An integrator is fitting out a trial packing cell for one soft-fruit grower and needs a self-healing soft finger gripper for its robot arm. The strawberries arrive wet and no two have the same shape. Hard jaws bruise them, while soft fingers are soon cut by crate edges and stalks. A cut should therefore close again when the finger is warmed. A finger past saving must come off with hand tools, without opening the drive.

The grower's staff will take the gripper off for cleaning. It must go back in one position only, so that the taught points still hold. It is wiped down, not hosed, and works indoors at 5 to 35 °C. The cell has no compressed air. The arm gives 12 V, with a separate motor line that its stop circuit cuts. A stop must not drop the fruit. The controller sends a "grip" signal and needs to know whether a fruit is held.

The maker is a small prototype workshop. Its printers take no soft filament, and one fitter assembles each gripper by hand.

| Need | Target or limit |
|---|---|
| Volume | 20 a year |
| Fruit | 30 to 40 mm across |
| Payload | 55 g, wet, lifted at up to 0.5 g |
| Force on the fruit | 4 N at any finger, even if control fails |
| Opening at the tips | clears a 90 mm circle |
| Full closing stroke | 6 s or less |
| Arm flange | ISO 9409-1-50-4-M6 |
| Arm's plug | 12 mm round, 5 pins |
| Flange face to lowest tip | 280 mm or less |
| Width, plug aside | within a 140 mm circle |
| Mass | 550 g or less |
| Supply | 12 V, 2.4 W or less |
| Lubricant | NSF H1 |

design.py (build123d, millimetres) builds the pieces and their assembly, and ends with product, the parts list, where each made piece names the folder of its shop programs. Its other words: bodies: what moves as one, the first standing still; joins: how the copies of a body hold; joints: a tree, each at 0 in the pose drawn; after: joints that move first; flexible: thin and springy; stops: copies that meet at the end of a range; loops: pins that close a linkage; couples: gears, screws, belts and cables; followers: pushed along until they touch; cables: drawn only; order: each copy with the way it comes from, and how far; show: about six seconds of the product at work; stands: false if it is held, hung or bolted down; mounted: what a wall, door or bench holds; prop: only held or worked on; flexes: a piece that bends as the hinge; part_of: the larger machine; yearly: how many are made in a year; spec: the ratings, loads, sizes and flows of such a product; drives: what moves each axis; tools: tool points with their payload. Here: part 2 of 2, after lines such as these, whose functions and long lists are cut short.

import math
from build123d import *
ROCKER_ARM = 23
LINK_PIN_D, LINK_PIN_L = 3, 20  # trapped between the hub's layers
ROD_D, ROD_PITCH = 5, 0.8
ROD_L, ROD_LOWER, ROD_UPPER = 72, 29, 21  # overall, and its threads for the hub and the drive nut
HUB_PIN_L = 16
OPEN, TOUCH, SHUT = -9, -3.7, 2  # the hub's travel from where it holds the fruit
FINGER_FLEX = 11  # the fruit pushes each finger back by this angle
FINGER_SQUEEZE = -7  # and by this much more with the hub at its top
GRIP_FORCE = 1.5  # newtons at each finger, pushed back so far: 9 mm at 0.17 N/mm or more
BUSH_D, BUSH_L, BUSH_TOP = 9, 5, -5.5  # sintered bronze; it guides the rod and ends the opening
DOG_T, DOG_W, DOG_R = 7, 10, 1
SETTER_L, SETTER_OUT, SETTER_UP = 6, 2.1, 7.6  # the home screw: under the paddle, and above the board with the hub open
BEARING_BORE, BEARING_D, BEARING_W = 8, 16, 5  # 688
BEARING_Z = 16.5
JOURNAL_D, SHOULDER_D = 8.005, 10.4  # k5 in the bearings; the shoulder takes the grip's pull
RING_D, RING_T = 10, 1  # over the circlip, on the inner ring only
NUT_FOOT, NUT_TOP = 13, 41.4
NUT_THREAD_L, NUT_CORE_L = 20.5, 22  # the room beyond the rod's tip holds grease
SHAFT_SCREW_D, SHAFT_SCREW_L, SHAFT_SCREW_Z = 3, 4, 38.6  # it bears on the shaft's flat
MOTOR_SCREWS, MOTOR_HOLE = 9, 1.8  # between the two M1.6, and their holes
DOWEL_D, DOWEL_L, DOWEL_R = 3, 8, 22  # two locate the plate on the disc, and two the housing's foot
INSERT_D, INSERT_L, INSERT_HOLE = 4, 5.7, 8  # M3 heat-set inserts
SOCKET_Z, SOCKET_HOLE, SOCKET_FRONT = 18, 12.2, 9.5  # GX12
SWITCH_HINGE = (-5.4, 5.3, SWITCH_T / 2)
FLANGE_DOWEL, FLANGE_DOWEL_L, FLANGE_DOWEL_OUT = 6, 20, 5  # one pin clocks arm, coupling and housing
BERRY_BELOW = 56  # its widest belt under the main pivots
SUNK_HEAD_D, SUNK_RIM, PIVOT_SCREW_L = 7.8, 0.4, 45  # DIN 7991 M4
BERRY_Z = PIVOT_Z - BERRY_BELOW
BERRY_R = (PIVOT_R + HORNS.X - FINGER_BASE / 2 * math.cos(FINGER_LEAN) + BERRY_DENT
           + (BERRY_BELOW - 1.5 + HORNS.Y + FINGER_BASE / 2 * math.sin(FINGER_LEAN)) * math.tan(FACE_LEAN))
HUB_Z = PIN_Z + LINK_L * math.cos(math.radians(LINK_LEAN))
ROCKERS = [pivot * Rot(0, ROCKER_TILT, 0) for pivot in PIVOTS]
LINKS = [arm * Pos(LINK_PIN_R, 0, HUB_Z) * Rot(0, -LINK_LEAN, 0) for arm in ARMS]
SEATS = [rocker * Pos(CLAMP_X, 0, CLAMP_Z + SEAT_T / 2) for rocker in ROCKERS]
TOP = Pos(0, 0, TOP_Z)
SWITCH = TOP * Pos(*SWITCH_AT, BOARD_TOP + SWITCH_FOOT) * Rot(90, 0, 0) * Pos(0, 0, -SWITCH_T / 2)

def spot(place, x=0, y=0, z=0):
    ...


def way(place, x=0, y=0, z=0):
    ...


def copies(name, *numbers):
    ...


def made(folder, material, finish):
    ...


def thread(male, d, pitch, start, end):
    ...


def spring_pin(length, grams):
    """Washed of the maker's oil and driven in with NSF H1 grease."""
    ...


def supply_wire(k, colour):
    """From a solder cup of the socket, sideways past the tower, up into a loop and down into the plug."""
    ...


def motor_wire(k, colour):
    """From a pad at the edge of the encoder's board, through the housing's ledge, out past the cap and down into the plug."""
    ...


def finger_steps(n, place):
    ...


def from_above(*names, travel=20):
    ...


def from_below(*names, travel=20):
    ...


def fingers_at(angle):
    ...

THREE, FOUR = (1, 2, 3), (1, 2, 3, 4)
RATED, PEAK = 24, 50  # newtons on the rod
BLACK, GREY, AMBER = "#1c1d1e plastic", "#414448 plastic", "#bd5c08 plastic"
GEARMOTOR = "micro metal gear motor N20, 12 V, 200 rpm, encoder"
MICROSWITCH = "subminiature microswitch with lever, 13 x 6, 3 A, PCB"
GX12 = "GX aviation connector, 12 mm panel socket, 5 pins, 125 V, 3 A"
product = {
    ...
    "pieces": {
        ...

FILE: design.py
        "Drive nut": {**made("drive_nut", "brass C360", "brass"), "threads": [
            thread(False, ROD_D, ROD_PITCH, [0, 0, NUT_FOOT], [0, 0, NUT_FOOT + NUT_THREAD_L]),
            thread(False, SHAFT_SCREW_D, 0.5, [0, SHOULDER_D / 2, SHAFT_SCREW_Z], [0, -SHOULDER_D / 2, SHAFT_SCREW_Z])]},
        "Driver board": made("driver_board", "FR4", "green plastic"),
        "Housing": made("housing", "PETG", BLACK),
        "Coupling": made("coupling", "aluminium 6061-T6", "aluminium"),
        "Rod": {**made("rod", "free-cutting steel 11SMnPb30", "blackened steel"), "threads": [
            thread(True, ROD_D, ROD_PITCH, [0, 0, 0], [0, 0, ROD_LOWER]), thread(True, ROD_D, ROD_PITCH, [0, 0, ROD_L - ROD_UPPER], [0, 0, ROD_L])]},
        "Rod bush": {"bought": f"sintered bronze bush {ROD_D} x {BUSH_D} x {BUSH_L}, soaked in NSF H1 oil", "material": "sintered bronze SINT-A50, oil-soaked", "finish": "bronze, brass-coloured", "grams": 1.45},
        "Hub pin": spring_pin(HUB_PIN_L, 0.23),
        "Dog pin": spring_pin(DOG_W, 0.146),
        "Thin nut": {"bought": "ISO4035 M5"},
        "Link pin": {"bought": f"ISO2338 {LINK_PIN_D}x{LINK_PIN_L}"},
        "Pivot screw": {"bought": "countersunk socket screw DIN 7991 M4 x 45", "material": "steel", "finish": "zinc steel", "grams": 4.2, "threads": [thread(True, 4, 0.7, [0, 0, -2.3], [0, 0, -PIVOT_SCREW_L])]},
        "Pivot nut": {"bought": "ISO4032 M4"},
        "Pin screw": {"bought": "ISO7380 M3x30", "finish": "zinc steel"},
        "Pin nut": {"bought": "ISO4032 M3"},
        "Clamp screw": {"bought": "ISO4762 M2x22", "finish": "zinc steel"},
        "Clamp nut": {"bought": "ISO4032 M2"},
        "Frame insert": {"bought": f"INSERT M3x{INSERT_L}"},
        "Tower insert": {"bought": f"INSERT M3x{INSERT_L}"},
        "Dowel": {"bought": f"ISO2338 {DOWEL_D}x{DOWEL_L}"},
        "Bearing inner ring": {"bought": "BEARING 688 with NSF H1 grease", "material": "steel", "finish": "steel", "grams": 1.48},
        "Bearing outer ring": {"bought": "BEARING 688 with NSF H1 grease", "material": "steel", "finish": "steel", "grams": 4.08},
        "Circlip": {"bought": "shaft circlip DIN 471 8 x 0.8, groove 7.6 x 0.9", "material": "spring steel", "finish": "blackened steel", "grams": 0.24, "flexible": True},
        "Spacer ring": {"bought": f"bearing spacer ring {BEARING_BORE} x {RING_D} x {RING_T}", "material": "steel", "finish": "steel", "grams": 0.2},
        "Cap screw": {"bought": "ISO4762 M3x25"},
        "Shaft screw": {"bought": f"ISO4026 M3x{SHAFT_SCREW_L}"},
        "Dog insert": {"bought": f"INSERT M3x{INSERT_L}"},
        "Home screw": {"bought": f"ISO4026 M3x{SETTER_L}"},
        "Flange dowel": {"bought": f"ISO2338 {FLANGE_DOWEL}x{FLANGE_DOWEL_L}"},
        "Gearmotor": {"bought": GEARMOTOR, "material": "steel", "finish": "zinc steel", "grams": 10.5, "threads": [thread(False, 1.6, 0.35, [x, 0, 0], [x, 0, -1.5]) for x in (-MOTOR_SCREWS / 2, MOTOR_SCREWS / 2)]},
        "Gearmotor shaft": {"bought": GEARMOTOR, "material": "steel", "finish": "steel", "grams": 1.5},
        "Motor screw": {"bought": "ISO4762 M1.6x4"},
        "Plate screw": {"bought": "ISO4762 M3x12"},
        "Home switch": {"bought": MICROSWITCH, "material": "pbt", "finish": "black plastic", "grams": 0.45},
        "Home switch lever": {"bought": MICROSWITCH, "material": "stainless steel 301", "finish": "stainless steel", "grams": 0.1},
        "Home switch terminals": {"bought": MICROSWITCH, "material": "brass", "finish": "silver-plated", "grams": 0.07},
        "Supply header": {"bought": "JST PH header B5B-PH-K, 5 pins, 2 A", "material": "PA6", "finish": "white plastic", "grams": 0.25},
        "Supply plug": {"bought": "JST PH crimp plug PHR-5, 5 pins, 2 A", "material": "PA6", "finish": "white plastic", "grams": 0.2},
        "Motor header": {"bought": "JST PH header B6B-PH-K, 6 pins, 2 A", "material": "PA6", "finish": "white plastic", "grams": 0.3},
        "Motor plug": {"bought": "JST PH crimp plug PHR-6, 6 pins, 2 A", "material": "PA6", "finish": "white plastic", "grams": 0.25},
        "Foot screw": {"bought": "ISO4762 M3x10"},
        "Foot washer": {"bought": "large or penny washer ISO7093 M3, 9 x 0.8, zinc steel", "material": "mild steel", "finish": "zinc steel", "grams": 0.35},
        "Collar insert": {"bought": f"INSERT M3x{INSERT_L}"},
        "Collar screw": {"bought": "ISO4762 M3x12"},
        "Socket shell": {"bought": GX12, "material": "zinc alloy, nickel plated", "finish": "nickel", "grams": 5.2, "threads": [thread(True, 12, 1, [0, 0, 0], [0, 0, SOCKET_FRONT])]},
        "Socket insert": {"bought": GX12, "material": "phenolic", "finish": "black plastic", "grams": 0.6},
        "Socket pins": {"bought": GX12, "material": "brass, silver plated", "finish": "brass", "grams": 0.4},
        "Socket nut": {"bought": "panel nut M12 x 1, 14 across flats, 2 thick", "material": "brass, nickel plated", "finish": "nickel", "grams": 1, "threads": [thread(False, 12, 1, [0, 0, 0], [0, 0, 2])]},
        "Strawberry": {"bought": "strawberry", "prop": True, "material": "fruit", "finish": "#b80f1f plastic", "grams": 25},
        "Calyx": {"bought": "strawberry", "prop": True, "material": "fruit", "finish": "#6f8f35 plastic", "grams": 0.3},
    },
    "bodies": {
        "frame": ["Frame-1"],
        "hub": ["Rod-1", "Hub pin-1", "Dog-1", "Dog pin-1", "Dog insert-1", "Home screw-1", *copies("Hub layer", 1, 2), *copies("Thin nut", 1, 2), *copies("Link pin", *THREE)],
        "drive nut": ["Drive nut-1", "Gearmotor shaft-1", "Shaft screw-1", "Spacer ring-1", "Circlip-1", *copies("Bearing inner ring", 1, 2)],
        "switch lever": ["Home switch lever-1"],
        **{f"link {n}": [f"Link-{n}"] for n in THREE},
        **{f"rocker {n}": [f"Rocker-{n}", f"Clamp plate-{n}", f"Pin screw-{n}", f"Pin nut-{n}", *copies("Clamp screw", 2 * n - 1, 2 * n), *copies("Clamp nut", 2 * n - 1, 2 * n)] for n in THREE},
        **{f"finger {n}": [f"Finger-{n}"] for n in THREE},
    },
    "joins": [
        # The knurled inserts are melted in with a soldering iron
        *[[name, "Frame-1", "press"] for name in copies("Frame insert", *range(1, 9))],
        *[[name, "Drive plate-1", "press"] for name in copies("Tower insert", 1, 2)],
        *[[name, "Housing-1", "press"] for name in copies("Collar insert", *FOUR)],
        ["Dog insert-1", "Dog-1", "press"],
        *[[name, "Frame-1", "press"] for name in ("Rod bush-1", *copies("Dowel", *FOUR))],
        *[[name, "Rod-1", "press"] for name in ("Hub pin-1", "Dog pin-1")],
        *[[name, "Drive nut-1", "press"] for name in copies("Bearing inner ring", 1, 2)],
        ["Flange dowel-1", "Coupling-1", "press"],
        *[[f"{name} nut-{n}", f"{name} screw-{n}", "glue"] for name in ("Pivot", "Pin") for n in THREE],  # thread locker: these nuts are only run up
        *[[f"Clamp nut-{n}", f"Clamp screw-{n}", "glue"] for n in range(1, 7)],  # and these only squeeze the soft bar
        *[[name, "Rod-1", "glue"] for name in copies("Thin nut", 1, 2)],
        ["Shaft screw-1", "Drive nut-1", "glue"],  # a weak grade, which a key undoes
        ["Home screw-1", "Dog insert-1", "glue"],  # once it is set to click the switch 0.3 mm before the stop
        *[[name, "Driver board-1", "solder"] for name in ("Home switch terminals-1", "Supply header-1", "Motor header-1")],
        ["Socket insert-1", "Socket shell-1", "press"],
        ["Supply plug-1", "Supply header-1", "press"],  # the plugs hold by their contacts and two small bumps, and pull off by hand
        ["Motor plug-1", "Motor header-1", "press"],
    ],
    "joints": [
        {"name": "grip", "type": "slide", "on": "frame", "moves": "hub", "at": [0, 0, HUB_Z], "axis": [0, 0, 1], "range": [OPEN, SHUT]},
        {"name": "drive nut", "type": "hinge", "on": "frame", "moves": "drive nut", "at": spot(TOP, z=BEARING_Z + BEARING_W), "axis": [0, 0, 1]},
        {"name": "home", "type": "hinge", "on": "frame", "moves": "switch lever", "at": spot(SWITCH, *SWITCH_HINGE), "axis": way(SWITCH, z=-1), "range": [0, 10.5]},
        *[{"name": f"link {n}", "type": "hinge", "on": "hub", "moves": f"link {n}", "at": spot(p), "axis": way(p, y=1)} for n, p in zip(THREE, LINKS)],
        *[{"name": f"rocker {n}", "type": "hinge", "on": "frame", "moves": f"rocker {n}", "at": spot(p), "axis": way(p, y=1)} for n, p in zip(THREE, ROCKERS)],
        # The seat stays in the middle of the clamp, and free of the fruit the finger springs square to its rocker.
        *[{"name": f"finger {n} bend", "type": "hinge", "on": f"rocker {n}", "moves": f"finger {n}", "at": spot(p), "axis": way(p, y=1),
           "range": [FINGER_SQUEEZE, FINGER_FLEX], "flexes": f"Finger-{n}", "after": {"grip": OPEN}} for n, p in zip(THREE, SEATS)],
    ],
    "loops": [{"between": [f"link {n}", f"rocker {n}"], "at": spot(p, -ROCKER_ARM), "axis": way(p, y=1)} for n, p in zip(THREE, ROCKERS)],
    # The motor turns the nut and the nut moves the rod; they are listed from the rod back, as its travel is the axis
    "couples": [{"follows": "drive nut", "drive": "grip", "ratio": -360 / ROD_PITCH, "between": ["Drive nut-1", "Rod-1"],
                 "lubricant": "PTFE grease NSF H1, packed into the nut and wiped on the dog's cheeks"}],
    "followers": [{"joint": "home", "between": ["Home switch lever-1", "Home screw-1"], "toward": -1}],
    "stops": [{"joint": "grip", "at": OPEN, "between": ["Dog-1", "Rod bush-1"]}, {"joint": "grip", "at": SHUT, "between": ["Dog-1", "Drive plate-1"]}],
    # 15 N mm steady and 32 at the current limit. The greased thread (friction 0.15) and the guides take 0.62 N mm a newton, and the thread locks itself.
    # The grip asks 15 N. The speed is that with free fingers; at the rated force it is 2 mm/s
    "drives": [{"joint": "grip", "by": ["Gearmotor-1", "Gearmotor shaft-1"], "rated": RATED, "peak": PEAK, "speed": 2.7, "brake": False}],
    # Wet fruit (friction 0.3) on faces that open by 6 degrees: three fingers carry 0.87 N, which is 55 g lifted at 0.6 g
    "tools": [{"on": "Finger-1", "at": [0, BERRY_R, BERRY_Z], "payload_kg": 0.055}],
    # Rails, from the arm's controller through the GX12 socket and the 5-way supply lead to J1:
    #   12 V logic, 0.05 A; U1 makes 5 V, 0.03 A, of it for the controller U2 and the encoder
    #   12 V motor, 0.11 A (0.2 A stalled), through the arm's stop circuit: the stop cuts it, and the thread holds the grip
    #   ground; the command "grip" and the answer "done", both high at 12 V: Q2 sources 17 mA at most
    # Motor: bridge U3, limited to 0.11 A, through pins 1 and 6 of the 6-way motor lead at J2
    # Its current reaches U2 through amplifier U4 and a filter; the grip adds 30 mA (1.2 V) to the free run, and there the closing ends
    # Encoder: 5 V and two inputs of U2, through pins 2 to 5 of the same lead; it ends the closing 0.5 mm before the stop at the latest
    # There "done" goes high if a small fruit has added 10 mA (0.4 V) or more; with empty fingers it stays low
    # Home switch: soldered to the board, on an input of U2. There is no brake, fan or finger sensor.
    "cables": [*[supply_wire(k, c) for k, c in enumerate(("red", "orange", "black", "yellow", "white"))],
               *[motor_wire(k, c) for k, c in enumerate(("white", "blue", "green", "yellow", "black", "red"))]],
    "order": [
        {"put": ["Frame-1"]},
        from_above(*copies("Frame insert", *range(1, 9)), *copies("Dowel", *FOUR), "Rod bush-1"),
        {"group": "plate", "steps": [{"put": ["Drive plate-1"]}, from_above(*copies("Tower insert", 1, 2))]},
        from_above("@plate"),
        {"group": "dog", "steps": [{"put": ["Dog-1"]}, from_above("Dog insert-1"), from_above("Home screw-1")]},
        {"put": ["@dog"], "from": [0, -1, 0], "travel": 45},
        *[{"group": f"link {n}", "steps": [{"put": [f"Link-{n}"]}, {"put": [f"Link pin-{n}"], "from": way(p, y=1), "travel": 20}]} for n, p in zip(THREE, LINKS)],
        {"group": "hub", "steps": [  # built upside down; the layers close on the cross pin
            {"put": ["Rod-1"]},
            from_below("Thin nut-2", travel=25),
            from_below("Hub layer-2"),
            {"put": ["Hub pin-1"], "from": [0, 1, 0], "travel": 35},
            *[from_below(f"@link {n}") for n in THREE],
            from_below("Hub layer-1", travel=35),
            from_below("Thin nut-1")]},
        from_below("@hub", travel=100),
        {"put": ["Dog pin-1"], "from": [1, 0, 0], "travel": 20},
        {"group": "board", "steps": [
            {"put": ["Driver board-1"]},
            from_above("Home switch-1", "Home switch lever-1", "Home switch terminals-1"),
            from_above("Supply header-1", "Motor header-1")]},
        {"put": ["@board"], "path": [[0, -45, 0], [0, -45, 40]]},
        from_above(*copies("Plate screw", *FOUR)),
        {"group": "nut", "steps": [
            {"put": ["Drive nut-1"]},
            *[from_below(f"Bearing inner ring-{n}", f"Bearing outer ring-{n}") for n in (2, 1)],
            from_below("Spacer ring-1"),
            from_below("Circlip-1")]},
        from_above("@nut"),  # filled with grease and screwed down the rod, which the dog keeps from turning
        {"group": "motor", "steps": [
            {"put": ["Bearing cap-1"]},
            from_above("Gearmotor-1", "Gearmotor shaft-1"),  # its open gears are first washed out and regreased with NSF H1 grease
            from_below(*copies("Motor screw", 1, 2), travel=25)]},
        from_above("@motor"),
        {"put": ["Shaft screw-1"], "from": [0, 1, 0], "travel": 12},
        from_above(*copies("Cap screw", 1, 2), travel=30),
        from_above("Socket shell-1", "Socket insert-1", "Socket pins-1"),
        {"put": ["Socket nut-1"], "from": [0, 1, 0], "travel": 10},
        from_above("Motor plug-1", "Supply plug-1", travel=8),
        *[step for n, p in zip(THREE, ROCKERS) for step in finger_steps(n, p)],
        {"group": "coupling", "steps": [{"put": ["Coupling-1"]}, from_above("Flange dowel-1")]},
        {"group": "housing", "steps": [
            {"put": ["Housing-1"]},
            from_above(*copies("Collar insert", *FOUR)),
            from_above("@coupling"),
            from_above(*copies("Collar screw", *FOUR))]},
        # Housing and coupling are first bolted to the arm with the arm's four M6 screws, and the gripper is pushed up into them
        from_above("@housing", travel=85),
        from_above(*copies("Foot washer", *FOUR), travel=10),
        from_above(*copies("Foot screw", *FOUR), travel=12),
        from_below("Strawberry-1", "Calyx-1", travel=80),
    ],
    "show": [
        {"move": {"grip": TOUCH, **fingers_at(FINGER_FLEX)}, "seconds": 1.4},
        {"move": {"grip": OPEN}, "seconds": 2},
        {"move": {"grip": TOUCH}, "seconds": 2},
        {"move": {"grip": 0, **fingers_at(0)}, "seconds": 1.5},
    ],
    "spec": {"grams": 420, "volts": 12, "watts": 2.4, "size": [None, None, 250], "mates": [["Coupling-1", "PCD 50"]],
             "work": [{"drive": "grip", "by": "motor", "out": "rocker 1", "travel": 25, "newtons": 3 * GRIP_FORCE * BERRY_BELOW, "rated": RATED}],
             "loads": [{"joint": "grip", "newtons": PEAK}]},
}
